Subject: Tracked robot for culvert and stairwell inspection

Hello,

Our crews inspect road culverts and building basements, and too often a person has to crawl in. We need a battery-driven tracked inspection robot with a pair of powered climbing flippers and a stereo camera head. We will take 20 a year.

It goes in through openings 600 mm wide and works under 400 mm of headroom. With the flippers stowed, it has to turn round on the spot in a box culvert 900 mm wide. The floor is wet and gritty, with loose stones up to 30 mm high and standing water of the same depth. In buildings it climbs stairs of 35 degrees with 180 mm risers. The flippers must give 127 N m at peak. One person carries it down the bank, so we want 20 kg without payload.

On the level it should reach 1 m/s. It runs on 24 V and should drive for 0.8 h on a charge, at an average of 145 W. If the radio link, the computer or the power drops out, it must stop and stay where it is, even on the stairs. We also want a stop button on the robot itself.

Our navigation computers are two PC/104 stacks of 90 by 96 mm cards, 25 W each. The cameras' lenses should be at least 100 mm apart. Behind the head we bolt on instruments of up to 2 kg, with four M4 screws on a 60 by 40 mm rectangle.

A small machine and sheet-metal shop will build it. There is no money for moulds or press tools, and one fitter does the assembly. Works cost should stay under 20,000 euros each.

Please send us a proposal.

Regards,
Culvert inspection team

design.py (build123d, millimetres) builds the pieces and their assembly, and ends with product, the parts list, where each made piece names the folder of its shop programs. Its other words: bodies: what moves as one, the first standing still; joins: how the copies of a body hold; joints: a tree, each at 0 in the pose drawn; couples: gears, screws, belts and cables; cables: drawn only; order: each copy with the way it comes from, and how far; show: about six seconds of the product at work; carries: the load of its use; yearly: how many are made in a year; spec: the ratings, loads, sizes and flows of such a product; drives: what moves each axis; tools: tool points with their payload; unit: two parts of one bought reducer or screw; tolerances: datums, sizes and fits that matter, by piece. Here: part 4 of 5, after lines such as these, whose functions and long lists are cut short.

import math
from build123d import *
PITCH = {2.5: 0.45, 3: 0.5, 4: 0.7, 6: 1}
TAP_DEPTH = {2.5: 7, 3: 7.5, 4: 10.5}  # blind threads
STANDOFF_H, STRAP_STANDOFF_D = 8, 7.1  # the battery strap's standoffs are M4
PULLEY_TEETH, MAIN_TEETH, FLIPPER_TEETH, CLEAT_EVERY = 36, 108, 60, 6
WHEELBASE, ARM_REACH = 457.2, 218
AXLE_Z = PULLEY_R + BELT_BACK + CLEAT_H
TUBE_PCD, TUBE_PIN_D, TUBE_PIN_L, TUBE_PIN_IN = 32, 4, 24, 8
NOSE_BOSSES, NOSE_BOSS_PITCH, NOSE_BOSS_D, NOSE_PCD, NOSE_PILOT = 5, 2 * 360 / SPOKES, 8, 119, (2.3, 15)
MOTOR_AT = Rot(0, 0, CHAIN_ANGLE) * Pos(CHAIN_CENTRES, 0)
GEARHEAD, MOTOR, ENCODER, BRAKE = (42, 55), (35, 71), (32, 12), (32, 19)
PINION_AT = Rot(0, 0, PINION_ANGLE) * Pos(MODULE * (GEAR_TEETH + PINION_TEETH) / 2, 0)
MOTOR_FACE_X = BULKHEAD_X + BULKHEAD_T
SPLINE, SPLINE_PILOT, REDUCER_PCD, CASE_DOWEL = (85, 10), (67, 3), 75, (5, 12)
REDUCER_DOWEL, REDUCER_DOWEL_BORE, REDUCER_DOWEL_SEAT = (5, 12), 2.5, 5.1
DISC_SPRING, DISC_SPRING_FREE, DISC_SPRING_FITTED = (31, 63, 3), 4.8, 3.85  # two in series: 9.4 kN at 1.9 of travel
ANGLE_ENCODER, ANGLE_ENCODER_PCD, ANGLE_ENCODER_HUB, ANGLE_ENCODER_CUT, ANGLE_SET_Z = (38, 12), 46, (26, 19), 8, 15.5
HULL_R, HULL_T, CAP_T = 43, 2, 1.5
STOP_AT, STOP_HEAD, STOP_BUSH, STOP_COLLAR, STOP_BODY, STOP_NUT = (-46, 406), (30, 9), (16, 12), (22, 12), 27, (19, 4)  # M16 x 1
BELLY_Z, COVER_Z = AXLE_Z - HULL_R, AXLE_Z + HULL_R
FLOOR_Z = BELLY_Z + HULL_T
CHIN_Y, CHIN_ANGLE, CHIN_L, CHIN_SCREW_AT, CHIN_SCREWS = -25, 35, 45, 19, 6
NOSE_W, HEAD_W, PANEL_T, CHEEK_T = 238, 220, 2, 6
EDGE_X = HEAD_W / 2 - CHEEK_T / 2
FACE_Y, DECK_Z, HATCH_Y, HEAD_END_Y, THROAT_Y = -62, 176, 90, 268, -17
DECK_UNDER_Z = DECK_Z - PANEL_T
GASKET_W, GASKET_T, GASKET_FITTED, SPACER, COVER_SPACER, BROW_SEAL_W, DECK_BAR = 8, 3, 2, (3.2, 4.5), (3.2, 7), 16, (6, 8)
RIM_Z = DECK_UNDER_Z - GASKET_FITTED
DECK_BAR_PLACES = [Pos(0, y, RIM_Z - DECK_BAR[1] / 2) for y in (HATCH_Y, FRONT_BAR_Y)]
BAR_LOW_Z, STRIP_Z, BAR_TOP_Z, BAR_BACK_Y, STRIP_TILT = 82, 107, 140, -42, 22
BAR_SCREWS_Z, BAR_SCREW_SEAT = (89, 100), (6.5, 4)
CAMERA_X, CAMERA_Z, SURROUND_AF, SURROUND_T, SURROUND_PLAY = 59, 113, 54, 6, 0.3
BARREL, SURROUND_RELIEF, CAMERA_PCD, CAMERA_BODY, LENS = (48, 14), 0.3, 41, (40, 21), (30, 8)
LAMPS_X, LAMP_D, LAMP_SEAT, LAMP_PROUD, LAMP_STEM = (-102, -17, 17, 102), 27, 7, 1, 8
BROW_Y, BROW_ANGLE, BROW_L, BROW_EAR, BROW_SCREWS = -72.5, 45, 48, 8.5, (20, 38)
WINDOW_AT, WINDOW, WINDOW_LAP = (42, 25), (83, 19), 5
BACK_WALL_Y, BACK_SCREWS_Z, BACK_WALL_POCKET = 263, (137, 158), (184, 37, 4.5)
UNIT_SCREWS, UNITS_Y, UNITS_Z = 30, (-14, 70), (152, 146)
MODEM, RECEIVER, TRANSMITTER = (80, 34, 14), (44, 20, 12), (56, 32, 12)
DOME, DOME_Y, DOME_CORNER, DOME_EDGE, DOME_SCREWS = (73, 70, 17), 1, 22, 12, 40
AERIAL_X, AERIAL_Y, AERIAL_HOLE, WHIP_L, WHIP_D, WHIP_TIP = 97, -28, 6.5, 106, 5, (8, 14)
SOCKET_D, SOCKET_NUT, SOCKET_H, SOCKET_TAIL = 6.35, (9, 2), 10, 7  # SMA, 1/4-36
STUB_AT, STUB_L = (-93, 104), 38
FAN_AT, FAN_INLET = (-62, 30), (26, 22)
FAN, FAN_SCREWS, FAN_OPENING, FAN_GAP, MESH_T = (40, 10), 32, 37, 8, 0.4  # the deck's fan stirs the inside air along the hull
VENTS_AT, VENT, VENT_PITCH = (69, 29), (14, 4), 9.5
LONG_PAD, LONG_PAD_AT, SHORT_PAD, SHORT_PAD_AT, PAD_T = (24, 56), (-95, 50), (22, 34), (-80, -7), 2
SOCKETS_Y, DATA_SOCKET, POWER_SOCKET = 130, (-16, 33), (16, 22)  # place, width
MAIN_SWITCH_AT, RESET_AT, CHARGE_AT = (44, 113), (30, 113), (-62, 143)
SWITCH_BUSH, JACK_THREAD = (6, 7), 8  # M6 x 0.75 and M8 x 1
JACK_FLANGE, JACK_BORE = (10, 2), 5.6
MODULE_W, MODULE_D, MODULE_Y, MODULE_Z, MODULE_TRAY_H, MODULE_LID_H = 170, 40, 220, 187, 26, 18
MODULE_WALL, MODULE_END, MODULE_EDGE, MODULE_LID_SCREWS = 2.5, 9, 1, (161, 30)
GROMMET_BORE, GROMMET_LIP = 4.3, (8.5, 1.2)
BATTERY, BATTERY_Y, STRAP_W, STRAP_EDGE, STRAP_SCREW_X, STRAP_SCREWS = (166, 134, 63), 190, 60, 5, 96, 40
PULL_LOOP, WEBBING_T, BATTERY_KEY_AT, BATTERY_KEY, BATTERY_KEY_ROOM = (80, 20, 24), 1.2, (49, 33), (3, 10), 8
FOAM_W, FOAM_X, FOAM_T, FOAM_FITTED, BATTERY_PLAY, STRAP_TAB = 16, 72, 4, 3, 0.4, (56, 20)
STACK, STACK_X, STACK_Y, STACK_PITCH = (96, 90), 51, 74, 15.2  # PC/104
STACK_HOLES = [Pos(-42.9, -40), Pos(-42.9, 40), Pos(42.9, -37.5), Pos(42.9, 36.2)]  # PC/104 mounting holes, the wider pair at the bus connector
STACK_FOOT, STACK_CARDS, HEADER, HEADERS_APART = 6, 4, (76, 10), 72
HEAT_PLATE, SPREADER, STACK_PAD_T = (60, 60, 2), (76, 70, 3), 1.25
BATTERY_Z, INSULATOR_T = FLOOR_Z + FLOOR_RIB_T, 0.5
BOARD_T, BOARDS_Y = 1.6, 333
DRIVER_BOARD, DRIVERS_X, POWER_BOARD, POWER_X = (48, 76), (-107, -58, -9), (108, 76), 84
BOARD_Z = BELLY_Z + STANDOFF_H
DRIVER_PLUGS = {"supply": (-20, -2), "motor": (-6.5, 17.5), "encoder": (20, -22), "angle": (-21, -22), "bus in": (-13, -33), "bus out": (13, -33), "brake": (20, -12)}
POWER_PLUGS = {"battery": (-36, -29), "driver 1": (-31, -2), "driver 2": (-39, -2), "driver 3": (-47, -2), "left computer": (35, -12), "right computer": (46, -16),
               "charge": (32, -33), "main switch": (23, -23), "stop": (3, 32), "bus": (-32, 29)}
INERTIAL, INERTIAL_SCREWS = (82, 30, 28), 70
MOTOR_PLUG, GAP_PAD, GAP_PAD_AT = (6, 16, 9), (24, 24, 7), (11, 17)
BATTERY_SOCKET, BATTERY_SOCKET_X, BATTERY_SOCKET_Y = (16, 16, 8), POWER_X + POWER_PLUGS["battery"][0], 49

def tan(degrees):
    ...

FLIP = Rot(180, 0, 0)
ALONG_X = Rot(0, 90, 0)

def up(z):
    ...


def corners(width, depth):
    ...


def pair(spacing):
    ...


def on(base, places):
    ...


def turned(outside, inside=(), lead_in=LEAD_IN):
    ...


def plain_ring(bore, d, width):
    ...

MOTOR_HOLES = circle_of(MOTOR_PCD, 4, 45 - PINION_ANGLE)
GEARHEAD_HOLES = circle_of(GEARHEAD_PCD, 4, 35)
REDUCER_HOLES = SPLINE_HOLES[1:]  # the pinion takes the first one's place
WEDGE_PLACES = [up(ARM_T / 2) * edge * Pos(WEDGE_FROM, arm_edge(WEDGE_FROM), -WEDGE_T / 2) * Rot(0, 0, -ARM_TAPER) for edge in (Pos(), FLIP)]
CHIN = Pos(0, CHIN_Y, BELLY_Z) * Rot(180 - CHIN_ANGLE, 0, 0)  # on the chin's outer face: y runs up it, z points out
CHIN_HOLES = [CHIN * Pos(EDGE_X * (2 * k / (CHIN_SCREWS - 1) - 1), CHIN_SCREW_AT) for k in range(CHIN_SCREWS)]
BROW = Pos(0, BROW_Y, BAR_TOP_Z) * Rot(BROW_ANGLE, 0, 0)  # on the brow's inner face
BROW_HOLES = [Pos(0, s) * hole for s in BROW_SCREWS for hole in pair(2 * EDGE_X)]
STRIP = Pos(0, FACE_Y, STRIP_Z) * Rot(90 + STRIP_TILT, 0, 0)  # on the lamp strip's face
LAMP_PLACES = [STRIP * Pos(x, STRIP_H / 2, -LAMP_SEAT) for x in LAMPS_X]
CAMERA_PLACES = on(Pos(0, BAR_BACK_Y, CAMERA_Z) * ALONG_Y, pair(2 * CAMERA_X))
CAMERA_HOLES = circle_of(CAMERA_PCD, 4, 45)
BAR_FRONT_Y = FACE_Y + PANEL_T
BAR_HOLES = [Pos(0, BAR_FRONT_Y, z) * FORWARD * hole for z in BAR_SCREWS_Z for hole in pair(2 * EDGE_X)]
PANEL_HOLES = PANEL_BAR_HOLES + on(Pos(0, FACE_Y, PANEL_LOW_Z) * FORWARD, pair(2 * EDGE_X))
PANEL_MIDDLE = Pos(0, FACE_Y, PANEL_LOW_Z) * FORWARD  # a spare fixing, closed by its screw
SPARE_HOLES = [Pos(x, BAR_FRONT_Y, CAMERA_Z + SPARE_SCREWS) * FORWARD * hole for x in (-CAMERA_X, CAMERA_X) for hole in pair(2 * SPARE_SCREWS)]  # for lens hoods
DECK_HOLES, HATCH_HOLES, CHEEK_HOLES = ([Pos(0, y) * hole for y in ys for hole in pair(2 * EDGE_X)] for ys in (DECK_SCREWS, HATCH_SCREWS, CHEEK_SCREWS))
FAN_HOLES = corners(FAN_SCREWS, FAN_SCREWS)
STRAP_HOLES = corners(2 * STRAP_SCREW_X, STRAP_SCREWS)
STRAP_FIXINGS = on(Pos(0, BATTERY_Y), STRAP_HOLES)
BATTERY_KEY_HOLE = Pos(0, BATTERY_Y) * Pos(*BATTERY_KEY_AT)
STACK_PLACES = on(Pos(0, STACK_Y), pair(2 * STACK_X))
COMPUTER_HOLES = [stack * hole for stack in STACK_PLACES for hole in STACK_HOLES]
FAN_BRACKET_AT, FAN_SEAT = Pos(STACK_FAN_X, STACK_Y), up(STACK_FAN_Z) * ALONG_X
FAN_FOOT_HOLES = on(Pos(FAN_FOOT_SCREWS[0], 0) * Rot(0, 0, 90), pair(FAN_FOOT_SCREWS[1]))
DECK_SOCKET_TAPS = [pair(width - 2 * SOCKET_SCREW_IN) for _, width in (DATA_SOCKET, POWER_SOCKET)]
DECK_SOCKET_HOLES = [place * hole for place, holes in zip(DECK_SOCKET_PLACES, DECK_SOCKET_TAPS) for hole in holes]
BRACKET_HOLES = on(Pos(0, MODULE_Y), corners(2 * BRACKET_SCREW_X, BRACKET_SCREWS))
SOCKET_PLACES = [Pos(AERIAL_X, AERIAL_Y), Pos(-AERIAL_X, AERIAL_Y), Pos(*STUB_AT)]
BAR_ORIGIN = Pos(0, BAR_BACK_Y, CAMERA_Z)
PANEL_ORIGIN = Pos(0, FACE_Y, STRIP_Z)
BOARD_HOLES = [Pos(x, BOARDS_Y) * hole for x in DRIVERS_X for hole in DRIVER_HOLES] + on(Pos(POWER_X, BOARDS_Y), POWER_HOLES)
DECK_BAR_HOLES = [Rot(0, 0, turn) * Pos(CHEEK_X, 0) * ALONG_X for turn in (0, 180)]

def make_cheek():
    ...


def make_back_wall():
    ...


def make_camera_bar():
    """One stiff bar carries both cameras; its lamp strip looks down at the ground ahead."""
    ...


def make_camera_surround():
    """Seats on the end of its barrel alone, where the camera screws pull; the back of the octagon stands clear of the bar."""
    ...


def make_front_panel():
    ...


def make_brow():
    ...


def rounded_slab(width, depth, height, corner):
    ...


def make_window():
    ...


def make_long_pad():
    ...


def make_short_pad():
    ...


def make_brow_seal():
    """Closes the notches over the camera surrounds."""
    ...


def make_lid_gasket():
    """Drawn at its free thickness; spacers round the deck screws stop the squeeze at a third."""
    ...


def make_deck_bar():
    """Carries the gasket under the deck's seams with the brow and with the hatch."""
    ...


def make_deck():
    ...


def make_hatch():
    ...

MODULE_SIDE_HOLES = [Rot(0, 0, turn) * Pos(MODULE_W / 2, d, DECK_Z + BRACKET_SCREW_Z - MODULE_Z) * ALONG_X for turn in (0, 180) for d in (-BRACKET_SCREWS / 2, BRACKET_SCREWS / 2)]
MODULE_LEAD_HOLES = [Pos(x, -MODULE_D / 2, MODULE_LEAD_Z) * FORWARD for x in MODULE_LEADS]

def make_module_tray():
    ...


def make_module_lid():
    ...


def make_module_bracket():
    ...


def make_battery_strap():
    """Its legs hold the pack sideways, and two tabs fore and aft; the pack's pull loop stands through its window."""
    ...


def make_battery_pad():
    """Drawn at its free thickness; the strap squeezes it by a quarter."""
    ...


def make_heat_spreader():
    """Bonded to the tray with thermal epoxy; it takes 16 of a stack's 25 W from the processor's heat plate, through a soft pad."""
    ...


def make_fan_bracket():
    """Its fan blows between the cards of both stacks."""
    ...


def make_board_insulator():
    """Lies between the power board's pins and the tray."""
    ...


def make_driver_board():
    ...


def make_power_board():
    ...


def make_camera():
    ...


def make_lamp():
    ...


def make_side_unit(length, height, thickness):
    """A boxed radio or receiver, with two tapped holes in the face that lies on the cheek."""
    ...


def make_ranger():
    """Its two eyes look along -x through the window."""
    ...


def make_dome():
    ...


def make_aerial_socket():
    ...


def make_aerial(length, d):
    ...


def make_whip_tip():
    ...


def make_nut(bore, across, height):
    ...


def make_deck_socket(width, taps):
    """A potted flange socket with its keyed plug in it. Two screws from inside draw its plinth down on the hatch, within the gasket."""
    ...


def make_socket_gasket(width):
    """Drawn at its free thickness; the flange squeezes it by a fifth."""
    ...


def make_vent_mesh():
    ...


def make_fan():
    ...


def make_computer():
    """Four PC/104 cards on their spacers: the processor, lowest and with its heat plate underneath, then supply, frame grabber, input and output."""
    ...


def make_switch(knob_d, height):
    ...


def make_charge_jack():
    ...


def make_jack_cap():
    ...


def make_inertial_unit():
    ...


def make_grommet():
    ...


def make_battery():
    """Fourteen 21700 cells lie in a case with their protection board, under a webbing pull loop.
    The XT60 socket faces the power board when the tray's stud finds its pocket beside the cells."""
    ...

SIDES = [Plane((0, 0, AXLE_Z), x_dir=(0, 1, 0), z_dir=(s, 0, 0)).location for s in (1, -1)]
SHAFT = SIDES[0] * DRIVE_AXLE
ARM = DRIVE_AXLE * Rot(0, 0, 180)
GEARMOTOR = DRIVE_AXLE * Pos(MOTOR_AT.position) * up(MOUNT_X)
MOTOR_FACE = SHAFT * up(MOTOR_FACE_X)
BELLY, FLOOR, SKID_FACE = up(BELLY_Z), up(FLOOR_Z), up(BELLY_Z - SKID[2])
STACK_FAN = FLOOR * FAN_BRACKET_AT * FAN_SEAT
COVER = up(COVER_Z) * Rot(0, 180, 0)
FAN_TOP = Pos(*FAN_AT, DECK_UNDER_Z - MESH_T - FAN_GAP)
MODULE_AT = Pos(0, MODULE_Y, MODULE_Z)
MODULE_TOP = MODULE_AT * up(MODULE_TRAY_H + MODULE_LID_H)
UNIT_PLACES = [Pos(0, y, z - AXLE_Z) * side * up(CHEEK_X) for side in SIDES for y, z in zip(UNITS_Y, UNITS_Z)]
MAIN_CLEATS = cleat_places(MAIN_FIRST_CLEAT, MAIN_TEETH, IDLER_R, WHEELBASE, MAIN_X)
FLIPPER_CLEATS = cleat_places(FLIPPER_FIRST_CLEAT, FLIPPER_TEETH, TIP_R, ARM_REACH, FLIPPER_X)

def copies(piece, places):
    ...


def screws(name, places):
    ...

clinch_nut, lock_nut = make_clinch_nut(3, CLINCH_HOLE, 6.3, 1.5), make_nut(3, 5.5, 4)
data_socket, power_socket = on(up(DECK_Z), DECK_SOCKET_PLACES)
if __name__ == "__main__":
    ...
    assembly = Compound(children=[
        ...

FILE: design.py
        *copies(plain_ring(4, STRAP_STANDOFF_D, STANDOFF_H), on(BELLY, STRAP_FIXINGS)),  # Strap standoff
        BELLY * BATTERY_KEY_HOLE * turned([BATTERY_KEY]),  # Battery key-1
        *copies(rounded_slab(*GAP_PAD, 1), [Pos(x, BOARDS_Y, FLOOR_Z) * Pos(*GAP_PAD_AT) for x in DRIVERS_X]),  # Gap pad
        *copies(make_driver_board(), [Pos(x, BOARDS_Y, BOARD_Z) for x in DRIVERS_X]),  # Driver board
        Pos(POWER_X, BOARDS_Y, FLOOR_Z) * make_board_insulator(),  # Board insulator-1
        Pos(POWER_X, BOARDS_Y, BOARD_Z) * make_power_board(),  # Power board-1
        *screws("Board screw", on(up(BOARD_Z + BOARD_T), BOARD_HOLES)),  # Board screw
        Pos(0, BATTERY_Y, BATTERY_Z) * make_battery(),  # Battery-1
        *copies(make_battery_pad(), on(Pos(0, BATTERY_Y, BATTERY_Z + BATTERY[2] + FOAM_FITTED) * FLIP, pair(2 * FOAM_X))),  # Battery pad
        Pos(0, BATTERY_Y, BOARD_Z) * make_battery_strap(),  # Battery strap-1
        *screws("Strap screw", on(Pos(0, BATTERY_Y, BOARD_Z + PANEL_T), STRAP_HOLES)),  # Strap screw
        *copies(make_heat_spreader(), on(FLOOR, STACK_PLACES)),  # Heat spreader
        *copies(rounded_slab(*HEAT_PLATE[:2], STACK_PAD_T, 1), on(FLOOR * up(SPREADER[2]), STACK_PLACES)),  # Stack pad
        *copies(make_computer(), on(FLOOR, STACK_PLACES)),  # Computer
        *screws("Computer screw", [SKID_FACE * hole * FLIP for hole in COMPUTER_HOLES]),  # Computer screw

        FLOOR * FAN_BRACKET_AT * make_fan_bracket(),  # Fan bracket-1
        *screws("Fan foot screw", [BELLY * FAN_BRACKET_AT * hole * FLIP for hole in FAN_FOOT_HOLES]),  # Fan foot screw
        *screws("Stack fan screw", on(STACK_FAN * up(-FAN[1]) * FLIP, FAN_HOLES)),  # Stack fan screw
        *copies(lock_nut, on(STACK_FAN * up(PANEL_T), FAN_HOLES) + on(FLOOR * FAN_BRACKET_AT * up(PANEL_T), FAN_FOOT_HOLES)),  # Fan bracket nut

        *copies(make_cheek(), pair(2 * EDGE_X)),  # Cheek
        *screws("Cheek screw", on(COVER * up(HULL_T), CHEEK_HOLES)),  # Cheek screw
        Pos(0, BACK_WALL_Y, COVER_Z) * make_back_wall(),  # Back wall-1
        *screws("Back wall screw", [Pos(0, BACK_WALL_Y, z - AXLE_Z) * side * up(HEAD_W / 2) for side in SIDES for z in BACK_SCREWS_Z]),  # Back wall screw
        *copies(make_deck_bar(), DECK_BAR_PLACES),  # Deck bar
        *screws("Deck bar screw", [bar * hole * up(CHEEK_T) for hole in DECK_BAR_HOLES for bar in DECK_BAR_PLACES]),  # Deck bar screw
        BAR_ORIGIN * make_camera_bar(),  # Camera bar-1
        *screws("Bar screw", [hole * up(-BAR_SCREW_SEAT[1]) for hole in BAR_HOLES]),  # Bar screw
        *copies(make_camera_surround(), [camera * up(BAR_FRONT_Y - BAR_BACK_Y - SURROUND_T) for camera in CAMERA_PLACES]),  # Camera surround
        *copies(make_camera(), CAMERA_PLACES),  # Camera
        *screws("Camera screw", [camera * up(CAMERA_BODY[1]) * hole for camera in CAMERA_PLACES for hole in CAMERA_HOLES]),  # Camera screw
        *copies(make_lamp(), LAMP_PLACES),  # Lamp
        *screws("Spare screw", SPARE_HOLES),  # Spare screw
        PANEL_ORIGIN * make_front_panel(),  # Front panel-1
        *screws("Panel screw", PANEL_HOLES + [PANEL_MIDDLE]),  # Panel screw
        PANEL_MIDDLE * up(-PANEL_T) * FLIP * lock_nut,  # Panel nut-1
        *copies(clinch_nut, [hole * up(-HULL_T - PANEL_T) * FLIP for hole in CHIN_HOLES[1:-1]]),  # Chin nut
        *screws("Chin screw", CHIN_HOLES),  # Chin screw
        Pos(0, BROW_Y + PAD_T + BROW_SEAL_W / 2, BAR_TOP_Z) * make_brow_seal(),  # Brow seal-1
        BROW * make_brow(),  # Brow-1
        BROW * Pos(*WINDOW_AT, -PANEL_T) * make_window(),  # Window-1
        *screws("Brow screw", on(BROW * up(PANEL_T), BROW_HOLES)),  # Brow screw
        UNIT_PLACES[0] * make_ranger(),  # Laser ranger-1
        UNIT_PLACES[1] * make_side_unit(*MODEM),  # Radio modem-1
        UNIT_PLACES[2] * make_side_unit(*RECEIVER),  # GPS receiver-1
        UNIT_PLACES[3] * make_side_unit(*TRANSMITTER),  # Video transmitter-1
        *screws("Unit screw", [unit * up(CHEEK_T) * hole for unit in UNIT_PLACES for hole in pair(UNIT_SCREWS)]),  # Unit screw

        up(RIM_Z) * make_lid_gasket(),  # Lid gasket-1
        *copies(plain_ring(*SPACER, GASKET_FITTED), on(up(RIM_Z), DECK_HOLES + HATCH_HOLES)),  # Lid spacer
        up(DECK_UNDER_Z) * make_deck(),  # Deck-1
        up(DECK_UNDER_Z) * make_hatch(),  # Hatch-1
        *screws("Deck screw", on(up(DECK_Z), DECK_HOLES + HATCH_HOLES)),  # Deck screw
        Pos(0, DOME_Y, DECK_Z) * make_dome(),  # GPS antenna-1
        *screws("Dome screw", on(Pos(0, DOME_Y, DECK_UNDER_Z) * FLIP, pair(DOME_SCREWS))),  # Dome screw
        *copies(make_vent_mesh(), [Pos(*at, DECK_UNDER_Z) for at in (FAN_AT, VENTS_AT)]),  # Vent mesh
        *copies(plain_ring(*SPACER, FAN_GAP), on(FAN_TOP, FAN_HOLES)),  # Fan spacer
        *copies(make_fan(), [FAN_TOP, STACK_FAN]),  # Fan
        *screws("Fan screw", on(Pos(*FAN_AT, DECK_Z), FAN_HOLES)),  # Fan screw
        *copies(lock_nut, on(FAN_TOP * up(-FAN[1]) * FLIP, FAN_HOLES)),  # Fan nut
        Pos(*LONG_PAD_AT, DECK_Z) * make_long_pad(),  # Long pad-1
        Pos(*SHORT_PAD_AT, DECK_Z) * make_short_pad(),  # Short pad-1
        *copies(make_aerial_socket(), on(up(DECK_UNDER_Z - SOCKET_TAIL), SOCKET_PLACES)),  # Aerial socket
        *copies(make_nut(SOCKET_D, 8, SOCKET_NUT[1]), on(up(DECK_Z), SOCKET_PLACES)),  # Socket nut
        up(DECK_Z + SOCKET_NUT[1]) * SOCKET_PLACES[0] * make_aerial(SOCKET_H + 3, WHIP_D),  # Whip base-1
        up(DECK_Z + SOCKET_H + 3) * SOCKET_PLACES[0] * turned([(WHIP_D, WHIP_L - SOCKET_H - 3)]),  # Whip-1
        up(DECK_Z + WHIP_L) * SOCKET_PLACES[0] * make_whip_tip(),  # Whip tip-1
        up(DECK_Z + SOCKET_NUT[1]) * SOCKET_PLACES[2] * make_aerial(STUB_L, 4),  # Stub aerial-1
        data_socket * make_socket_gasket(DATA_SOCKET[1]),  # Data gasket-1
        data_socket * make_deck_socket(DATA_SOCKET[1], DECK_SOCKET_TAPS[0]),  # Data socket-1
        power_socket * make_socket_gasket(POWER_SOCKET[1]),  # Power gasket-1
        power_socket * make_deck_socket(POWER_SOCKET[1], DECK_SOCKET_TAPS[1]),  # Power socket-1
        *screws("Socket screw", [up(DECK_UNDER_Z) * hole * FLIP for hole in DECK_SOCKET_HOLES]),  # Socket screw
        Pos(*MAIN_SWITCH_AT, DECK_UNDER_Z) * make_switch(3, 14),  # Main switch-1
        Pos(*RESET_AT, DECK_UNDER_Z) * make_switch(4.5, 11),  # Reset button-1
        *copies(make_nut(SWITCH_BUSH[0], 10, 3.2), [Pos(*at, DECK_Z) for at in (MAIN_SWITCH_AT, RESET_AT)]),  # Switch nut
        Pos(*CHARGE_AT, DECK_Z) * make_charge_jack(),  # Charge jack-1
        Pos(*CHARGE_AT, DECK_Z + JACK_FLANGE[1]) * make_jack_cap(),  # Jack cap-1
        Pos(*CHARGE_AT, DECK_UNDER_Z) * FLIP * make_nut(JACK_THREAD, 13, 4),  # Jack nut-1
        *copies(make_module_bracket(), on(Pos(0, MODULE_Y, DECK_Z), [Pos(), Rot(0, 0, 180)])),  # Module bracket
        *screws("Bracket screw", on(up(DECK_Z + PANEL_T), BRACKET_HOLES)),  # Bracket screw
        *copies(clinch_nut, [up(DECK_UNDER_Z) * hole * FLIP for hole in BRACKET_HOLES]),  # Hatch nut
        MODULE_AT * make_module_tray(),  # Module tray-1
        *copies(make_grommet(), [MODULE_AT * hole * up(-MODULE_WALL - GROMMET_LIP[1]) for hole in MODULE_LEAD_HOLES]),  # Grommet
        MODULE_TOP * FLIP * make_module_lid(),  # Module lid-1
        *screws("Module screw", [MODULE_AT * hole * up(PANEL_T) for hole in MODULE_SIDE_HOLES]),  # Module screw
        *screws("Lid screw", on(MODULE_TOP, corners(*MODULE_LID_SCREWS))),  # Lid screw
        MODULE_AT * up(MODULE_WALL) * make_inertial_unit(),  # Inertial unit-1
        *screws("Inertial screw", on(MODULE_AT * FLIP, pair(INERTIAL_SCREWS))),  # Inertial screw
    ])


# ---------------------------------------------------------------- Product

ALLOY, HARD_ALLOY, SHEET = "aluminium 6061-T6", "aluminium 7075-T6", "aluminium 5052-H32"
ACETAL, STAINLESS, STEEL = "acetal (POM)", "stainless steel 304", "alloy steel 42CrMo4"  # the steel comes quenched and tempered
POLYETHYLENE = "UHMW-PE"  # the belts slide on it
CLEAR_ANODISED, BLACK_ANODISED, GOLD_ANODISED, WHITE = "aluminium", "#17181b anodised aluminium", "#a8740f anodised aluminium", "#eef3f3 paint"
HARD_ANODISED, HULL_COLOUR, CLEAT_COLOUR = "#5b5a52 anodised aluminium", "#241a2c anodised aluminium", "#cfd6c8 plastic"
MADE = {
    "Side plate": (HARD_ALLOY, BLACK_ANODISED), "Cross tube": (HARD_ALLOY, CLEAR_ANODISED), "Tube flange": (HARD_ALLOY, CLEAR_ANODISED),
    "Main rail": (POLYETHYLENE, "black plastic"), "Arm support": (ACETAL, "black plastic"), "Tension block": (HARD_ALLOY, BLACK_ANODISED),
    "Idler holder": (HARD_ALLOY, HARD_ANODISED), "Idler spacer": (ALLOY, CLEAR_ANODISED), "Idler hub": (ALLOY, CLEAR_ANODISED),
    "Idler wheel": (ACETAL, "black plastic"), "Wheel ring": (SHEET, CLEAR_ANODISED), "Retaining ring": (SHEET, CLEAR_ANODISED),
    "Idler cap": (SHEET, CLEAR_ANODISED), "Drive holder": (HARD_ALLOY, CLEAR_ANODISED), "Drive sleeve": (HARD_ALLOY, HARD_ANODISED),
    "Drive hub": (ALLOY, CLEAR_ANODISED), "Main pulley": (ACETAL, "black plastic"), "Flipper pulley": (ACETAL, "black plastic"),
    "Pulley ring": (SHEET, CLEAR_ANODISED), "Sleeve sprocket": (STEEL, "blackened steel"), "Motor sprocket": (STEEL, "blackened steel"),
    "Motor mount": (ALLOY, CLEAR_ANODISED), "Main cleat": ("TPU", CLEAT_COLOUR), "Flipper cleat": ("TPU", CLEAT_COLOUR),
    "Cross shaft": (STEEL, "nickel"), "Bulkhead": (HARD_ALLOY, CLEAR_ANODISED), "Spur gear": (STEEL, "blackened steel"),
    "Pinion": (STEEL, "blackened steel"), "Gear case": (ALLOY, CLEAR_ANODISED), "Clutch body": (HARD_ALLOY, HARD_ANODISED),
    "Clutch lining": ("phenolic laminate", "#5a3a22 plastic"), "Clutch hub": (STEEL, "blackened steel"),
    "Pressure plate": (HARD_ALLOY, HARD_ANODISED), "Arm plate": (HARD_ALLOY, BLACK_ANODISED),
    "Arm cap": (STAINLESS, "stainless steel"), "Wedge rail": (POLYETHYLENE, "black plastic"), "Tip holder": (HARD_ALLOY, HARD_ANODISED),
    "Tip idler": (ACETAL, "black plastic"), "Tip cap": (ACETAL, "black plastic"), "Belly tray": (SHEET, HULL_COLOUR),
    "Top cover": (SHEET, HULL_COLOUR), "Tail cap": (SHEET, HULL_COLOUR), "Corner cap": (SHEET, HULL_COLOUR),
    "Driver board": ("FR4", "green plastic"), "Power board": ("FR4", "green plastic"), "Battery pad": ("foam", "black foam"),
    "Battery strap": (SHEET, CLEAR_ANODISED), "Cheek": (ALLOY, BLACK_ANODISED), "Back wall": (ALLOY, BLACK_ANODISED),
    "Camera bar": (ALLOY, BLACK_ANODISED), "Camera surround": (ALLOY, "#2c2c2a anodised aluminium"), "Front panel": (SHEET, WHITE), "Brow": (SHEET, WHITE),
    "Window": ("acrylic", "#2e2a33 plastic"), "Deck": (SHEET, "#8d9698 paint"), "Hatch": (SHEET, "#54452f anodised aluminium"),
    "Long pad": ("rubber EPDM", "black rubber"), "Short pad": ("rubber EPDM", "black rubber"), "Module bracket": (SHEET, BLACK_ANODISED),
    "Module tray": (ALLOY, GOLD_ANODISED), "Module lid": (ALLOY, GOLD_ANODISED), "Brow seal": ("rubber EPDM", "black rubber"), "Lid gasket": ("foam", "black foam"),
    "Service lid": (SHEET, HULL_COLOUR), "Service gasket": ("foam", "black foam"), "Deck bar": (ALLOY, BLACK_ANODISED),
    "Setting ring": (HARD_ALLOY, HARD_ANODISED), "Tail gasket": ("foam", "black foam"), "Output housing": (HARD_ALLOY, CLEAR_ANODISED),
    "Skid plate": (HARD_ALLOY, HARD_ANODISED), "Floor rib": (ALLOY, CLEAR_ANODISED), "Heat spreader": (ALLOY, CLEAR_ANODISED),
    "Fan bracket": (SHEET, CLEAR_ANODISED), "Board insulator": ("PET", "white plastic"),
    "Inner rail": (POLYETHYLENE, "black plastic"), "Nose shoe": (POLYETHYLENE, "black plastic"), "Tail shoe": (POLYETHYLENE, "black plastic"),
    "Shoe carrier": (HARD_ALLOY, BLACK_ANODISED),
}


def threads(places, d, depth, pitch=None, male=False):
    return [{"male": male, "d": d, "pitch": pitch or PITCH[d], "from": list(place.position), "to": list((place * up(-depth)).position)} for place in places]


def unit(name, material, finish, grams, threaded=()):
    return {"bought": name, "material": material, "finish": finish, "grams": grams, **({"threads": threaded} if threaded else {})}


GEARMOTOR_NAME = "brushed DC motor 24 V 90 W with planetary gearhead 15:1, 500-line encoder, thermistor and power-off holding brake 0.4 N m"
FLIPPER_MOTOR_NAME = "brushed DC motor 24 V 90 W with 500-line encoder, thermistor and power-off holding brake 0.4 N m"
REDUCER_NAME = "strain wave reducer, cup-type component set, size 25, 100:1, bored 22"
ENCODER_NAME = "absolute magnetic ring encoder 5 V, bore 20"
OUTPUT_BEARING_NAME = "sealed slim cross roller bearing 50x66x8"
WHIP_NAME = "whip aerial 900 MHz, SMA"
SMA_PITCH = 25.4 / 36
BOUGHT = {
    "Tube pin": {"bought": f"ISO2338 {TUBE_PIN_D}x{TUBE_PIN_L}"},
    "Case dowel": {"bought": "ISO2338 {}x{}".format(*CASE_DOWEL)},
    "Reducer dowel": unit("coiled spring pin, heavy duty, ISO 8748 {}x{}".format(*REDUCER_DOWEL), "spring steel", "blackened steel", 1.4),
    "Payload nut": {"bought": "CLINCH M4"}, "Battery key": {"bought": "STUD M{}x{}".format(*BATTERY_KEY)},
    **{name: {"bought": "CLINCH M3"} for name in ("Flange nut", "Tail nut", "Corner nut", "Chin nut", "Hatch nut", "Service nut", "Inner rail nut")},
    **{name: {"bought": "ISO10511 M3"} for name in ("Fan nut", "Panel nut", "Rib nut", "Fan bracket nut")},
    "Standoff": {"bought": f"STANDOFF M3x{STANDOFF_H}"}, "Strap standoff": {"bought": f"STANDOFF M4x{STANDOFF_H}"},
    "Tip bearing inner": unit("sealed ball bearing 6802-2RS 15x24x5", "bearing steel 100Cr6", "steel", 2.6),
    "Tip bearing outer": unit("sealed ball bearing 6802-2RS 15x24x5", "bearing steel 100Cr6", "steel", 4.6),
    "Tip seal": unit("lip seal 18x24x3 NBR", "rubber NBR", "black rubber", 1.5),
    "Gear bearing inner": unit("sealed ball bearing 6805-2RS 25x37x7", "bearing steel 100Cr6", "steel", 8),
    "Gear bearing outer": unit("sealed ball bearing 6805-2RS 25x37x7", "bearing steel 100Cr6", "steel", 14),
    "Wave bearing inner": unit("sealed ball bearing 6807-2RS 35x47x7", "bearing steel 100Cr6", "steel", 11),
    "Wave bearing outer": unit("sealed ball bearing 6807-2RS 35x47x7", "bearing steel 100Cr6", "steel", 18),
    "Output bearing inner": unit(OUTPUT_BEARING_NAME, "bearing steel 100Cr6", "steel", 30),
    "Output bearing outer": unit(OUTPUT_BEARING_NAME, "bearing steel 100Cr6", "steel", 54),
    "Drive bearing inner": unit("sealed ball bearing 6806-2RS 30x42x7", "bearing steel 100Cr6", "steel", 9),
    "Drive bearing outer": unit("sealed ball bearing 6806-2RS 30x42x7", "bearing steel 100Cr6", "steel", 16),
    "Idler bearing inner": unit("sealed ball bearing 6808-2RS 40x52x7", "bearing steel 100Cr6", "steel", 12),
    "Idler bearing outer": unit("sealed ball bearing 6808-2RS 40x52x7", "bearing steel 100Cr6", "steel", 21),
    "Drive seal": unit("lip seal 30x37x4 NBR", "rubber NBR", "black rubber", 3),
    "Idler seal": unit("lip seal 42x50x4 NBR", "rubber NBR", "black rubber", 5),
    "Shaft bush": unit("steel-backed plain bush, lined with bronze and PTFE, 20x22x10", "steel DC01", "steel", 4.7),
    "Arm bearing inner": unit("sealed ball bearing 6904-2RS 20x37x9", "bearing steel 100Cr6", "steel", 12),
    "Arm bearing outer": unit("sealed ball bearing 6904-2RS 20x37x9", "bearing steel 100Cr6", "steel", 25),
    "Sleeve circlip": {**unit("circlip DIN 471 28x1.5", "stainless spring steel 301", "steel", 3), "flexible": True},
    "Tip circlip": {**unit("circlip DIN 471 15x1", "stainless spring steel 301", "steel", 0.7), "flexible": True},
    "Output circlip": {**unit("snap ring without lugs for a 50 mm shaft, SW 50x1.5", "spring steel", "blackened steel", 4.3), "flexible": True},
    "Sprocket key": unit("parallel key DIN 6885 A 4x4x10", "steel C45", "steel", 1.1),
    "Hub key": unit("parallel key DIN 6885 A 4x4x20", "steel C45", "steel", 2.4),
    "Clutch key": unit("parallel key DIN 6885 A 6x6x36", "steel C45", "steel", 9.8),
    "Clutch spring": unit(f"disc spring DIN 2093 63x31x3, {DISC_SPRING_FREE} high when free", "spring steel", "blackened steel", 56),
    "Chain": unit("roller chain ANSI 25, 38 links", "steel C45", "steel", 36),
    "Main belt": unit("polyurethane timing belt 540H300 with cords, V guide and nylon-faced teeth", "TPU", "#23262b rubber", 440),
    "Flipper belt": unit("polyurethane timing belt 300H200 with cords, V guide and nylon-faced teeth", "TPU", "#23262b rubber", 165),
    "Gearmotor": unit(GEARMOTOR_NAME, "steel C45", "black paint", 750, threads(GEARHEAD_HOLES, 4, 8)),
    "Gearmotor shaft": unit(GEARMOTOR_NAME, STEEL, "steel", 13),
    "Flipper motor": unit(FLIPPER_MOTOR_NAME, "steel C45", "black paint", 410, threads(MOTOR_HOLES, 3, 6)),
    "Flipper rotor": unit(FLIPPER_MOTOR_NAME, STEEL, "steel", 7),
    "Circular spline": unit(REDUCER_NAME, STEEL, "steel", 195),
    "Flexspline": unit(REDUCER_NAME, STEEL, "steel", 55),
    "Wave generator": unit(REDUCER_NAME, STEEL, "steel", 170),
    "Angle encoder": unit(ENCODER_NAME, ALLOY, "black paint", 25),
    "Encoder hub": unit(ENCODER_NAME, ALLOY, "aluminium", 15, threads([Pos(ANGLE_ENCODER_HUB[0] / 2, 0, ANGLE_SET_Z) * ALONG_X], 3, 3)),
    "Battery": unit("lithium-ion battery pack 24 V 8 Ah 202 Wh, 7 x 2 high-drain cells 21700 at 3.6 V, with 40 A protection board, case and pull loop", "ASA", "blue plastic", 1300),
    "Computer": unit("PC/104 computer stack 24 V 25 W, extended temperature, conduction-cooled processor", "FR4", "green plastic", 500, threads(STACK_HOLES, 3, -8)),
    "Camera": unit("CCD camera 12 V 2 W with wide-angle lens", ALLOY, "#15161a paint", 85),
    "Lamp": unit("sealed LED lamp 12 V 1 W, 27 mm, M6 stem", ALLOY, "white plastic", 10, threads([Pos()], 6, LAMP_STEM, male=True)),
    "Laser ranger": unit("laser rangefinder 12 V 3 W", ALLOY, "black paint", 160, threads(pair(UNIT_SCREWS), 3, 8)),
    "Radio modem": unit("radio modem 900 MHz 12 V 3 W", ALLOY, "aluminium", 80, threads(pair(UNIT_SCREWS), 3, 8)),
    "GPS receiver": unit("GPS receiver 5 V 1 W", ALLOY, "aluminium", 25, threads(pair(UNIT_SCREWS), 3, 8)),
    "Video transmitter": unit("video transmitter 2.4 GHz 12 V 3 W", ALLOY, "aluminium", 50, threads(pair(UNIT_SCREWS), 3, 8)),
    "Inertial unit": unit("inertial unit with gyros, accelerometers and compass 12 V 2 W", ALLOY, "black paint", 150, threads(pair(INERTIAL_SCREWS), 3, -8)),
    "GPS antenna": unit("active GPS patch antenna", "ASA", "white plastic", 110, threads(pair(DOME_SCREWS), 3, -8)),
    "Fan": unit("fan 40x40x10 12 V 1 W", "PBT-GF30", "black plastic", 14),
    "Aerial socket": unit("right-angle SMA bulkhead socket, crimped on its lead", "brass C360", "brass", 4,
                          threads([up(SOCKET_TAIL + PANEL_T + SOCKET_H)], SOCKET_D, SOCKET_H + 1.5, SMA_PITCH, True)),
    "Socket nut": unit("nut 1/4-36", "brass C360", "brass", 0.4, threads([Pos()], SOCKET_D, -SOCKET_NUT[1], SMA_PITCH)),
    "Whip base": unit(WHIP_NAME, "brass C360", "nickel", 3, threads([Pos()], SOCKET_D, -8, SMA_PITCH)),
    "Whip": unit(WHIP_NAME, "TPU", "black plastic", 6),
    "Whip tip": unit(WHIP_NAME, "TPU", "white plastic", 1),
    "Stub aerial": unit("stub aerial 2.4 GHz, SMA", "brass C360", "nickel", 5, threads([Pos()], SOCKET_D, -8, SMA_PITCH)),
    "Data socket": unit("sealed flange socket with keyed plug, IP67, 14 ways", "PA6", "#6b675c plastic", 8, threads(DECK_SOCKET_TAPS[0], 2.5, -TAP_DEPTH[2.5])),
    "Power socket": unit("sealed flange socket with keyed plug, IP67, 8 ways", "PA6", "grey plastic", 6, threads(DECK_SOCKET_TAPS[1], 2.5, -TAP_DEPTH[2.5])),
    "Data gasket": unit("flange gasket for the 14-way socket", "silicone", "black rubber", 0.6),
    "Power gasket": unit("flange gasket for the 8-way socket", "silicone", "black rubber", 0.5),
    "Stack pad": unit("self-adhesive thermal gap pad 60x60x1.25, 3 W/mK", "silicone", "grey rubber", 9),
    "Gap pad": unit("self-adhesive thermal gap pad 24x24x7, 3 W/mK", "silicone", "grey rubber", 8),
    "Grommet": unit("rubber grommet for 4 mm cable, hole 6.5", "rubber EPDM", "black rubber", 0.2),
    "Grommet edging": unit("grommet edging strip for 8 mm plate", "rubber EPDM", "black rubber", 1.3),
    "Lid spacer": unit("plain spacer 3.2x4.5x2", "brass C360", "nickel", 0.13),
    "Cover spacer": unit("plain spacer 3.2x7x2", ALLOY, "aluminium", 0.16),
    "Relief plug": unit("silicone sealant, cured in place", "silicone", "black rubber", 0.1),
    "Vent mesh": unit("self-adhesive waterproof vent, ePTFE membrane on a mesh, IP67, 40x40", "PA6", "black plastic", 0.5),
    "Fan spacer": unit("plain spacer 3.2x4.5x8", "brass C360", "nickel", 0.5),
    "Jack cap": unit("rubber sealing plug for a 5.5 mm power jack", "rubber EPDM", "black rubber", 0.25),
    "Main switch": unit("sealed changeover toggle switch 28 V 5 A", "PA6", "nickel", 3, threads([up(SWITCH_BUSH[1])], *SWITCH_BUSH, 0.75, True)),
    "Reset button": unit("sealed push button 28 V 3 A", "PA6", "nickel", 3, threads([up(SWITCH_BUSH[1])], *SWITCH_BUSH, 0.75, True)),
    "Stop button": unit("sealed emergency stop switch 30 V 2 A, 30 mm mushroom, latching, normally closed", "PA6", "red plastic", 22, threads([Pos()], *STOP_BUSH, 1, True)),
    "Stop nut": unit("panel nut M16x1", "brass C360", "nickel", 3.7, threads([Pos()], STOP_BUSH[0], -STOP_NUT[1], 1)),
    "Switch nut": {"bought": "ISO4035 M6x0.75"},
    "Charge jack": {"bought": "JACK 5.5x2.1"}, "Jack nut": {"bought": "ISO4035 M8x1"},
}


def names(piece, count=1, lot=0):
    """The lot-th run of count copies: lot 0 is on the right side, lot 1 on the left."""
    return [f"{piece}-{lot * count + k + 1}" for k in range(count)]


def kit(counts, lot=0):
    return [name for piece, count in counts.items() for name in names(piece, count, lot)]


def put(what, way=None, travel=40):
    step = {"put": [what] if isinstance(what, str) else what}
    return {**step, "from": list(way), "travel": travel} if way else step


def group(name, *steps):
    return {"group": name, "steps": list(steps)}


def pointing(place, along=(0, 0, 1)):
    return (place * Pos(*along)).position - place.position


RIGHT, LEFT, BACK, FRONT, ABOVE, BELOW = (1, 0, 0), (-1, 0, 0), (0, 1, 0), (0, -1, 0), (0, 0, 1), (0, 0, -1)
SIDE_NAMES, OUTWARD = ("right", "left"), (RIGHT, LEFT)
MAIN_COUNT, FLIPPER_COUNT = MAIN_TEETH // CLEAT_EVERY, FLIPPER_TEETH // CLEAT_EVERY


def bearing(kind, number):
    return [f"{kind} bearing inner-{number}", f"{kind} bearing outer-{number}"]


def side_frame_steps(k):
    side, out, inward, near, far = SIDE_NAMES[k], OUTWARD[k], OUTWARD[1 - k], 2 * k + 1, 2 * k + 2
    edges = (pointing(SIDES[k], BACK), pointing(SIDES[k], FRONT))
    return group(
        f"{side} side", put(names("Side plate", 1, k)),
        group(f"{side} spindle", put(names("Drive sleeve", 1, k)), put(names("Shaft bush", 1, k), inward),
              put(bearing("Drive", near), inward), put(bearing("Drive", far), out, 60), put(names("Drive holder", 1, k), out, 90), put(f"Drive seal-{near}", out, 55)),
        put(f"@{side} spindle", out), put(names("Holder screw", 6, k), out),
        put(names("Sprocket key", 1, k), BACK), put(names("Sleeve sprocket", 1, k), inward), put(names("Sleeve circlip", 1, k), inward),
        group(f"{side} motor", put(names("Motor mount", 1, k)), put(kit({"Gearmotor": 1, "Gearmotor shaft": 1}, k), inward), put(names("Gearmotor screw", 4, k), out),
              put(names("Motor sprocket", 1, k), out), put(names("Sprocket set screw", 1, k), pointing(SIDES[k] * MOTOR_AT, LEFT))),
        put(f"@{side} motor", inward), put(kit({"Mount web screw": 2, "Mount plate screw": 1}, k), out), {"put": names("Chain", 1, k), "in_place": "opened"},
        *[step for e, edge in enumerate(edges) for step in (put(names("Main rail", 2, 2 * k + e), edge), put(names("Rail screw", 6, 2 * k + e), edge))],
        put(names("Arm support", 1, k) + [f"Tension block-{near}"], out), put(names("Support screw", 4, k) + names("Block screw", 2, 2 * k), out))


def wheel_steps(k):
    side, out, inward, near, far = SIDE_NAMES[k], OUTWARD[k], OUTWARD[1 - k], 2 * k + 1, 2 * k + 2
    return [
        group(f"{side} idler wheel", put(names("Idler hub", 1, k)), put(names("Idler seal", 1, k), inward), put(bearing("Idler", near), out),
              put(names("Idler holder", 1, k), inward), put(names("Idler spacer", 1, k), out), put(bearing("Idler", far), out),
              put(names("Retaining ring", 1, k), out), put(names("Retaining screw", 6, k), out),
              put(names("Idler wheel", 1, k), out), put(f"Wheel ring-{near}", out), put(names("Idler wheel screw", 6, k), out)),
        put(names("Shoe carrier", 1, k), out), put(f"@{side} idler wheel", out, 60), put(names("Idler cap", 1, k), out),
        put(names("Idler clamp screw", 6, k), out, 70), put(f"Tension screw-{near}", BACK),
        group(f"{side} pulleys", put(names("Drive hub", 1, k)), put(bearing("Arm", k + 1), out), put(f"Drive seal-{far}", out),
              put(names("Main pulley", 1, k), inward), put(f"Wheel ring-{far}", inward), put(names("Main pulley screw", 6, k), inward)),
        put(names("Hub key", 1, k), BACK), put(f"@{side} pulleys", out, 90), put(names("Hub set screw", 1, k), BACK),
        put(names("Flipper pulley", 1, k), out, 60), put(names("Pulley ring", 1, k), out), put(names("Flipper pulley screw", 6, k), out)]


def belt_steps(kind, k, count, places):
    """The cleats are welded on in a jig. A main belt slides over both wheels with the idler backed off;
    a flipper belt is hung on its pulley, and the arm slides in with its tip backed off."""
    name = f"{SIDE_NAMES[k]} {kind.lower()} belt"
    cleats = [put(cleat_name, pointing(place, RIGHT), 15) for cleat_name, place in zip(names(f"{kind} cleat", count, k), places[k * count:])]
    return [group(name, put(names(f"{kind} belt", 1, k)), *cleats), {"put": [f"@{name}"], "in_place": "wound"}]


def arm_steps(k):
    side, out, inward = SIDE_NAMES[k], OUTWARD[k], OUTWARD[1 - k]
    edges = [pointing(SIDES[k] * ARM * rail, BACK) for rail in WEDGE_PLACES]
    return [
        group(f"{side} arm", put(names("Arm plate", 1, k)),
              *[step for e, edge in enumerate(edges) for step in (put(names("Wedge rail", 1, 2 * k + e), edge), put(names("Wedge screw", 2, 2 * k + e), edge))],
              group(f"{side} tip wheel", put(names("Tip idler", 1, k)), put(bearing("Tip", 2 * k + 1), inward), put(bearing("Tip", 2 * k + 2), out), put(names("Tip seal", 1, k), out),
                    put(names("Tip holder", 1, k), out), put(names("Tip circlip", 1, k), inward), put(names("Tip cap", 1, k), inward), put(names("Tip cap screw", 6, k), inward)),
              put(f"@{side} tip wheel", inward), put(names("Tip screw", 6, k), out),
              put(f"Tension block-{2 * k + 2}", inward), put(names("Block screw", 2, 2 * k + 1), inward), put(f"Tension screw-{2 * k + 2}", BACK)),
        put(f"@{side} arm", out, 60), put(names("Arm cap", 1, k), out), put(names("Arm screw", 1, k), out)]


def hull_nut_steps(lot, inside):
    return [put(names("Flange nut", 6, 2 * lot), LEFT, 10), put(names("Flange nut", 6, 2 * lot + 1), RIGHT, 10), put(kit({"Tail nut": 5, "Relief plug": 4}, lot), inside)]


def hull_screw_steps(lot):
    return [put(names("Hull screw", 6, 2 * lot + k), OUTWARD[k]) for k in (0, 1)] + [put(names("Tongue screw", 2, lot), (BELOW, ABOVE)[lot])]


DOWN_THE_CHIN = [[0, -8, 0], [0, -72, 54]]
ORDER = [
    side_frame_steps(0), put("@right side"),
    group("flipper drive", put("Bulkhead-1"), put("Grommet edging-1", LEFT),
          group("flipper motor", put(["Flipper motor-1", "Flipper rotor-1"]), put("Pinion-1", LEFT), put("Pinion set screw-1", pointing(SHAFT * PINION_AT, RIGHT))),
          put("@flipper motor", RIGHT), put(names("Flipper motor screw", 4), LEFT), put(names("Case dowel", 2), LEFT),
          group("reducer", put("Clutch body-1"), put("Shaft bush-3", LEFT), put(bearing("Output", 1), RIGHT), put("Output circlip-1", RIGHT),
                put(names("Reducer dowel", 5)[2:], RIGHT), put("Output housing-1", RIGHT), put("Flexspline-1", RIGHT), put(names("Output screw", 6), RIGHT, 50),
                put("Circular spline-1", RIGHT), put(names("Reducer dowel", 2), RIGHT),
                group("input", put("Spur gear-1"), put(bearing("Gear", 1), RIGHT), put(bearing("Wave", 1), LEFT), put("Gear case-1", LEFT),
                      put("Wave generator-1", LEFT), put(names("Gear screw", 4), LEFT)),
                put("@input", RIGHT)),
          put("@reducer", LEFT), put(names("Reducer screw", len(REDUCER_HOLES)), RIGHT, 60),
          put("Clutch lining-1", LEFT), put("Clutch hub-1", LEFT), put("Clutch lining-2", LEFT),
          put("Pressure plate-1", LEFT), put("Clutch spring-1", LEFT), put("Clutch spring-2", LEFT), put("Setting ring-1", LEFT),
          group("shaft", put("Cross shaft-1"), put("Clutch key-1", BACK)), put("@shaft", LEFT, 350), put(names("Clutch screw", 6), LEFT),
          put(["Angle encoder-1", "Encoder hub-1"], RIGHT, 215), put(names("Encoder screw", 2), RIGHT), put("Encoder set screw-1", BACK),
          put("Cross tube-2", LEFT, 130), put("Tube flange-2", RIGHT), put("Tube flange-4", LEFT), put(["Tube pin-2", "Tube pin-4"], FRONT)),
    put("@flipper drive", LEFT, 280), put(names("Tube screw", 6), RIGHT),
    group("front tube", put("Cross tube-1"), put("Tube flange-1", RIGHT), put("Tube flange-3", LEFT), put(["Tube pin-1", "Tube pin-3"], FRONT)),

    put("@front tube", LEFT), *wheel_steps(0),
    side_frame_steps(1), put("@left side", LEFT, 280), put(names("Tube screw", 6, 1), LEFT), *wheel_steps(1),
    group("belly", put("Belly tray-1"), *hull_nut_steps(0, ABOVE), put(names("Standoff", len(BOARD_HOLES)) + names("Strap standoff", len(STRAP_HOLES)) + ["Battery key-1"], BELOW),
          put(names("Inner rail nut", 8), ABOVE), put("Skid plate-1", BELOW), put(names("Floor rib", 2) + names("Heat spreader", 2), ABOVE), put(names("Rib screw", 4), BELOW), put(names("Rib nut", 4), ABOVE),
          put(names("Gap pad", 3) + names("Stack pad", 2) + ["Board insulator-1"], ABOVE),
          put(names("Driver board", 3) + ["Power board-1"], ABOVE), put(names("Board screw", len(BOARD_HOLES)), ABOVE),
          group("stack fan", put("Fan bracket-1"), put("Fan-2", LEFT), put(names("Stack fan screw", 4), LEFT), put(names("Fan bracket nut", 4), RIGHT)),
          put("@stack fan", ABOVE), put(names("Fan foot screw", 2), BELOW), put(names("Fan bracket nut", 2, 2), ABOVE),
          put(names("Computer", 2), ABOVE), put(names("Computer screw", 8), BELOW), put(names("Inner rail", 4), BELOW), put(names("Inner rail screw", 8), BELOW)),
    put("@belly", BELOW, 100), *hull_screw_steps(0), put(names("Bulkhead screw", 2), BELOW),
    *[step for k in (0, 1) for step in (group(f"corner {k + 1}", put(names("Corner cap", 1, k)), put(f"Corner nut-{2 * k + 1}", ABOVE, 10), put(f"Corner nut-{2 * k + 2}", BELOW, 10)),
                                        {"put": [f"@corner {k + 1}"], "path": DOWN_THE_CHIN})],
    put(["Cap screw-1", "Cap screw-2"], BELOW),
    group("head", put("Top cover-1"), *hull_nut_steps(1, BELOW), put(names("Service nut", 8), BELOW), put("Stop button-1", ABOVE), put("Stop nut-1", BELOW),
          put(names("Cheek", 2), ABOVE, 100), put(names("Cheek screw", 6), BELOW),
          put("Back wall-1", ABOVE, 60), put(["Laser ranger-1", "Radio modem-1", "GPS receiver-1", "Video transmitter-1"], ABOVE, 60),
          put(names("Deck bar", 2), ABOVE), *[put(kit({"Back wall screw": 2, "Unit screw": 4, "Deck bar screw": 2}, k), OUTWARD[k]) for k in (0, 1)],
          group("stereo bar", put("Camera bar-1"), put(names("Lamp", 4), pointing(STRIP)), put(names("Camera surround", 2), FRONT),
                put(names("Camera", 2), BACK), put(names("Camera screw", 8), BACK), put(names("Spare screw", 4), FRONT)),
          put("@stereo bar", FRONT, 70), put(names("Bar screw", 4), FRONT),
          group("panel", put("Front panel-1"), put(names("Chin nut", 4), pointing(CHIN, BELOW), 10), put("Panel screw-9", FRONT), put("Panel nut-1", BACK)),
          put("@panel", FRONT, 60), put(names("Panel screw", 8), FRONT),
          put("Brow seal-1", ABOVE), group("brow", put("Brow-1"), put("Window-1", pointing(BROW, BELOW))),
          put("@brow", pointing(BROW)), put(names("Brow screw", 4), pointing(BROW))),
    put("@head", ABOVE, 130), *hull_screw_steps(1), put(names("Chin screw", CHIN_SCREWS), pointing(CHIN)),
    put(names("Cap screw", 2, 1), ABOVE),
    put(names("Nose shoe", 2), FRONT, 80), *[put(names("Nose shoe screw", NOSE_BOSSES, k), OUTWARD[k], 60) for k in (0, 1)],
    put(names("Tail shoe", 2), BACK, 100), put(["Tail shoe screw-1", "Tail shoe screw-4"], ABOVE), put(["Tail shoe screw-2", "Tail shoe screw-3"], BELOW),
    put("Battery-1", ABOVE, 140), group("strap", put("Battery strap-1"), put(names("Battery pad", 2), BELOW, 70)),
    put("@strap", ABOVE, 140), put(names("Strap screw", 4), ABOVE, 140),
    *[step for k in (0, 1) for step in belt_steps("Main", k, MAIN_COUNT, MAIN_CLEATS) + belt_steps("Flipper", k, FLIPPER_COUNT, FLIPPER_CLEATS) + arm_steps(k)],
    put("Tail gasket-1", BACK, 100), put("Tail gasket-2", BACK, 100), put(names("Cover spacer", 13)[8:], BELOW, 10), put(names("Cover spacer", 18)[13:], ABOVE, 10),
    put("Tail cap-1", BACK, 130), put(names("Tail screw", 5), BELOW), put(names("Tail screw", 5, 1), ABOVE),
    group("deck", put("Deck-1"), put(["GPS antenna-1", "Long pad-1", "Short pad-1"], ABOVE), put(names("Dome screw", 2) + names("Aerial socket", 2), BELOW),
          put(names("Vent mesh", 2), BELOW), put(names("Fan screw", 4) + names("Socket nut", 2), ABOVE),
          put(names("Fan spacer", 4), BELOW), put("Fan-1", BELOW), put(names("Fan nut", 4), BELOW)),
    group("hatch", put("Hatch-1"), put(names("Hatch nut", 4) + ["Aerial socket-3", "Main switch-1", "Reset button-1"], BELOW),
          put(["Data gasket-1", "Power gasket-1"], ABOVE),
          put(["Socket nut-3", "Data socket-1", "Power socket-1", "Charge jack-1"] + names("Module bracket", 2), ABOVE), put(["Jack nut-1"] + names("Socket screw", 4), BELOW),
          put(names("Bracket screw", 4) + names("Switch nut", 2) + ["Jack cap-1"], ABOVE),
          group("module", put("Module tray-1"), put(names("Grommet", 3), FRONT), put("Inertial unit-1", ABOVE), put(names("Inertial screw", 2), BELOW),
                put("Module lid-1", ABOVE), put(names("Lid screw", 4), ABOVE)),
          put("@module", ABOVE, 60), *[put(names("Module screw", 2, k), OUTWARD[k]) for k in (0, 1)]),
    put("Service gasket-1", ABOVE), put(names("Cover spacer", 8), ABOVE),
    group("service lid", put("Service lid-1"), put(names("Payload nut", 4), BELOW), put(names("Payload screw", 4), ABOVE)),
    put("@service lid", ABOVE, 60), put(names("Service screw", 8), ABOVE),
    put("Lid gasket-1", ABOVE), put(names("Lid spacer", 10), ABOVE), put("@deck", ABOVE), put("@hatch", ABOVE), put(names("Deck screw", 10), ABOVE),
    put(["Whip base-1", "Whip-1", "Whip tip-1"], ABOVE), put("Stub aerial-1", ABOVE),
]


def fixed(piece, count, hosts, how):
    """Joins count copies of a piece to each host in turn."""
    return [[name, host, how] for lot, host in enumerate(hosts) for name in names(piece, count, lot)]


def hinge(name, carrier, place, **more):
    return {"name": name, "type": "hinge", "on": carrier, "moves": name, "at": list(place.position), "axis": [1, 0, 0], **more}


# Harness: all of it lies on the frame. Sizes are over the insulation
BATTERY_WIRE, MOTOR_WIRE, THIN_WIRE = 4, 2.8, 1.2  # 4, 1.5 and 0.35 mm2, silicone
SIGNAL_CABLE, BRAKE_CABLE, COAX, DECK_CABLE, LOGIC_CABLE, BEND = 3, 2.5, 2.5, 4, 5, 3.3  # BEND: radius in diameters
XT60_PITCH, XT30_PITCH, XH_PITCH, TERMINAL_PITCH = 7.2, 5, 2.5, 5
BOARD_TOP, HEADER_TOP = BOARD_Z + BOARD_T, FLOOR_Z + 2 * STACK_FOOT + (STACK_CARDS - 1) * STACK_PITCH
FRONT_HEADER_Y, REAR_HEADER_Y = STACK_Y - HEADERS_APART / 2, STACK_Y + HEADERS_APART / 2


def cable(d, colour, *way):
    """Runs straight from corner to corner, and bends round each."""
    way = [Vector(point) for point in way]
    runs = [(b - a).normalized() for a, b in zip(way, way[1:])]
    points = [(way[0], runs[0])]
    for corner, before, after in zip(way[1:], runs, runs[1:]):
        reach = BEND * d * tan(before.get_angle(after) / 2)
        points += [(corner - before * reach, before), (corner + after * reach, after)]
    points.append((way[-1], runs[-1]))
    return [{"d": d, "finish": f"{colour} rubber", "through": [["frame", list(at), list(run)] for at, run in points]}]


def twin(d, apart, *way, colours=("red", "black")):
    """Leads side by side."""
    middle = (len(colours) - 1) / 2
    return [lead for k, colour in enumerate(colours) for lead in cable(d, colour, *[Vector(point) + Vector(apart) * (middle - k) for point in way])]


def riser(x, y, foot, z):
    return [(x, y, foot), (x, y, z)]


def from_driver(number, plug, z, aside=0):
    x, y = DRIVER_PLUGS[plug]
    return riser(DRIVERS_X[number - 1] + x, BOARDS_Y + y + aside, BOARD_TOP, z)


def from_power_board(plug, z):
    x, y = POWER_PLUGS[plug]
    return riser(POWER_X + x, BOARDS_Y + y, BOARD_TOP, z)


def to_computer(x, y, z):
    return riser(x, y, z, HEADER_TOP)


def to_motor(face, stages, terminal, run, aside=0):
    """The last run into a motor's plug, whose terminals -1, 0 and 1 lie one above the other; the brake's lies beside the last."""
    plug = (face * Pos(-(ENCODER[0] + MOTOR_PLUG[0]) / 2, 0, ENCODER[1] / 2 + 1 - sum(length for _, length in stages))).position
    return [plug + (aside, y, terminal * TERMINAL_PITCH) for y in (-run, 0)]


def drive_cables():
    over_tube, window_y, window_z, arch = BATTERY_Z + BATTERY[2] + BATTERY_SOCKET[2] / 2, 348, 84, 72
    battery_end = (BATTERY_SOCKET_X, BATTERY_Y + BATTERY_SOCKET_Y, over_tube)
    leads = twin(BATTERY_WIRE, (XT60_PITCH, 0, 0), *from_power_board("battery", over_tube), battery_end)
    for number, z in ((1, 83), (2, 78), (3, 73)):  # through the bulkhead's window
        leads += twin(MOTOR_WIRE, (0, XT30_PITCH, 0), *from_power_board(f"driver {number}", z), *from_driver(number, "supply", z)[::-1])
    right, left = ((side * GEARMOTOR, [GEARHEAD, MOTOR, ENCODER]) for side in SIDES)
    flipper = MOTOR_FACE * Pos(PINION_AT.position) * FLIP, [MOTOR, ENCODER]
    for terminal, colour, aside in ((-1, "red", XT30_PITCH / 2), (0, "black", -XT30_PITCH / 2)):
        z = window_z + 3.5 * terminal
        leads += cable(MOTOR_WIRE, colour, *from_driver(3, "motor", arch, aside), *to_motor(*right, terminal, 14 + 3 * terminal))
        leads += cable(MOTOR_WIRE, colour, *from_driver(2, "motor", z - 10, aside), (-24, 340, z - 10), (7, 340, z - 12), *to_motor(*left, terminal, 14))
        leads += cable(MOTOR_WIRE, colour, *from_driver(1, "motor", z, aside), (-70, 343, z), (-10, 343, z), (90, window_y, z), *to_motor(*flipper, terminal, 26))
    leads += cable(SIGNAL_CABLE, "grey", *from_driver(3, "encoder", 107), *to_motor(*right, 1, 20))
    leads += cable(SIGNAL_CABLE, "grey", *from_driver(2, "encoder", 92), (-2, 352, 92), *to_motor(*left, 1, 14))
    y = window_y - 9
    leads += cable(SIGNAL_CABLE, "grey", *from_driver(1, "encoder", 89), (-80, y, 88), (-10, y, window_z), (96, y, 88), *to_motor(*flipper, 1, 26))
    # The holding brakes' cables run beside the encoders'
    aside = SIGNAL_CABLE + 0.2
    leads += cable(BRAKE_CABLE, "orange", *from_driver(3, "brake", 107), *to_motor(*right, 1, 20, aside))
    leads += cable(BRAKE_CABLE, "orange", *from_driver(2, "brake", 96), (2, 351, 96), *to_motor(*left, 1, 14, aside))
    leads += cable(BRAKE_CABLE, "orange", *from_driver(1, "brake", 86), (-55, 321, 89), *[(x, y - aside, z) for x, z in ((-40, 87), (0, 86), (100, 86))], *to_motor(*flipper, 1, 26, aside))
    # The angle encoder's cable lies between the right motor and the top cover
    x, z = MOTOR_FACE_X + ANGLE_ENCODER[1] / 2, COVER_Z - 4
    leads += cable(SIGNAL_CABLE, "grey", *from_driver(1, "angle", 112), (x, 340, z), *riser(x, WHEELBASE, z, AXLE_Z + ANGLE_ENCODER[0] / 2))
    # The bus runs from the power board through the drivers, and on beside the battery to the computer
    under_supply, lane_x, lane_z = 67, -116, 111
    leads += cable(SIGNAL_CABLE, "blue", *from_power_board("bus", under_supply), (40, y, under_supply), (4, y - 10, under_supply), *from_driver(3, "bus out", under_supply)[::-1])
    for number in (1, 2):
        leads += cable(SIGNAL_CABLE, "blue", *from_driver(number, "bus out", arch), *from_driver(number + 1, "bus in", arch)[::-1])
    return leads + cable(SIGNAL_CABLE, "blue", *from_driver(1, "bus in", lane_z), (lane_x, STACK_Y, lane_z), *to_computer(-72, FRONT_HEADER_Y, lane_z))
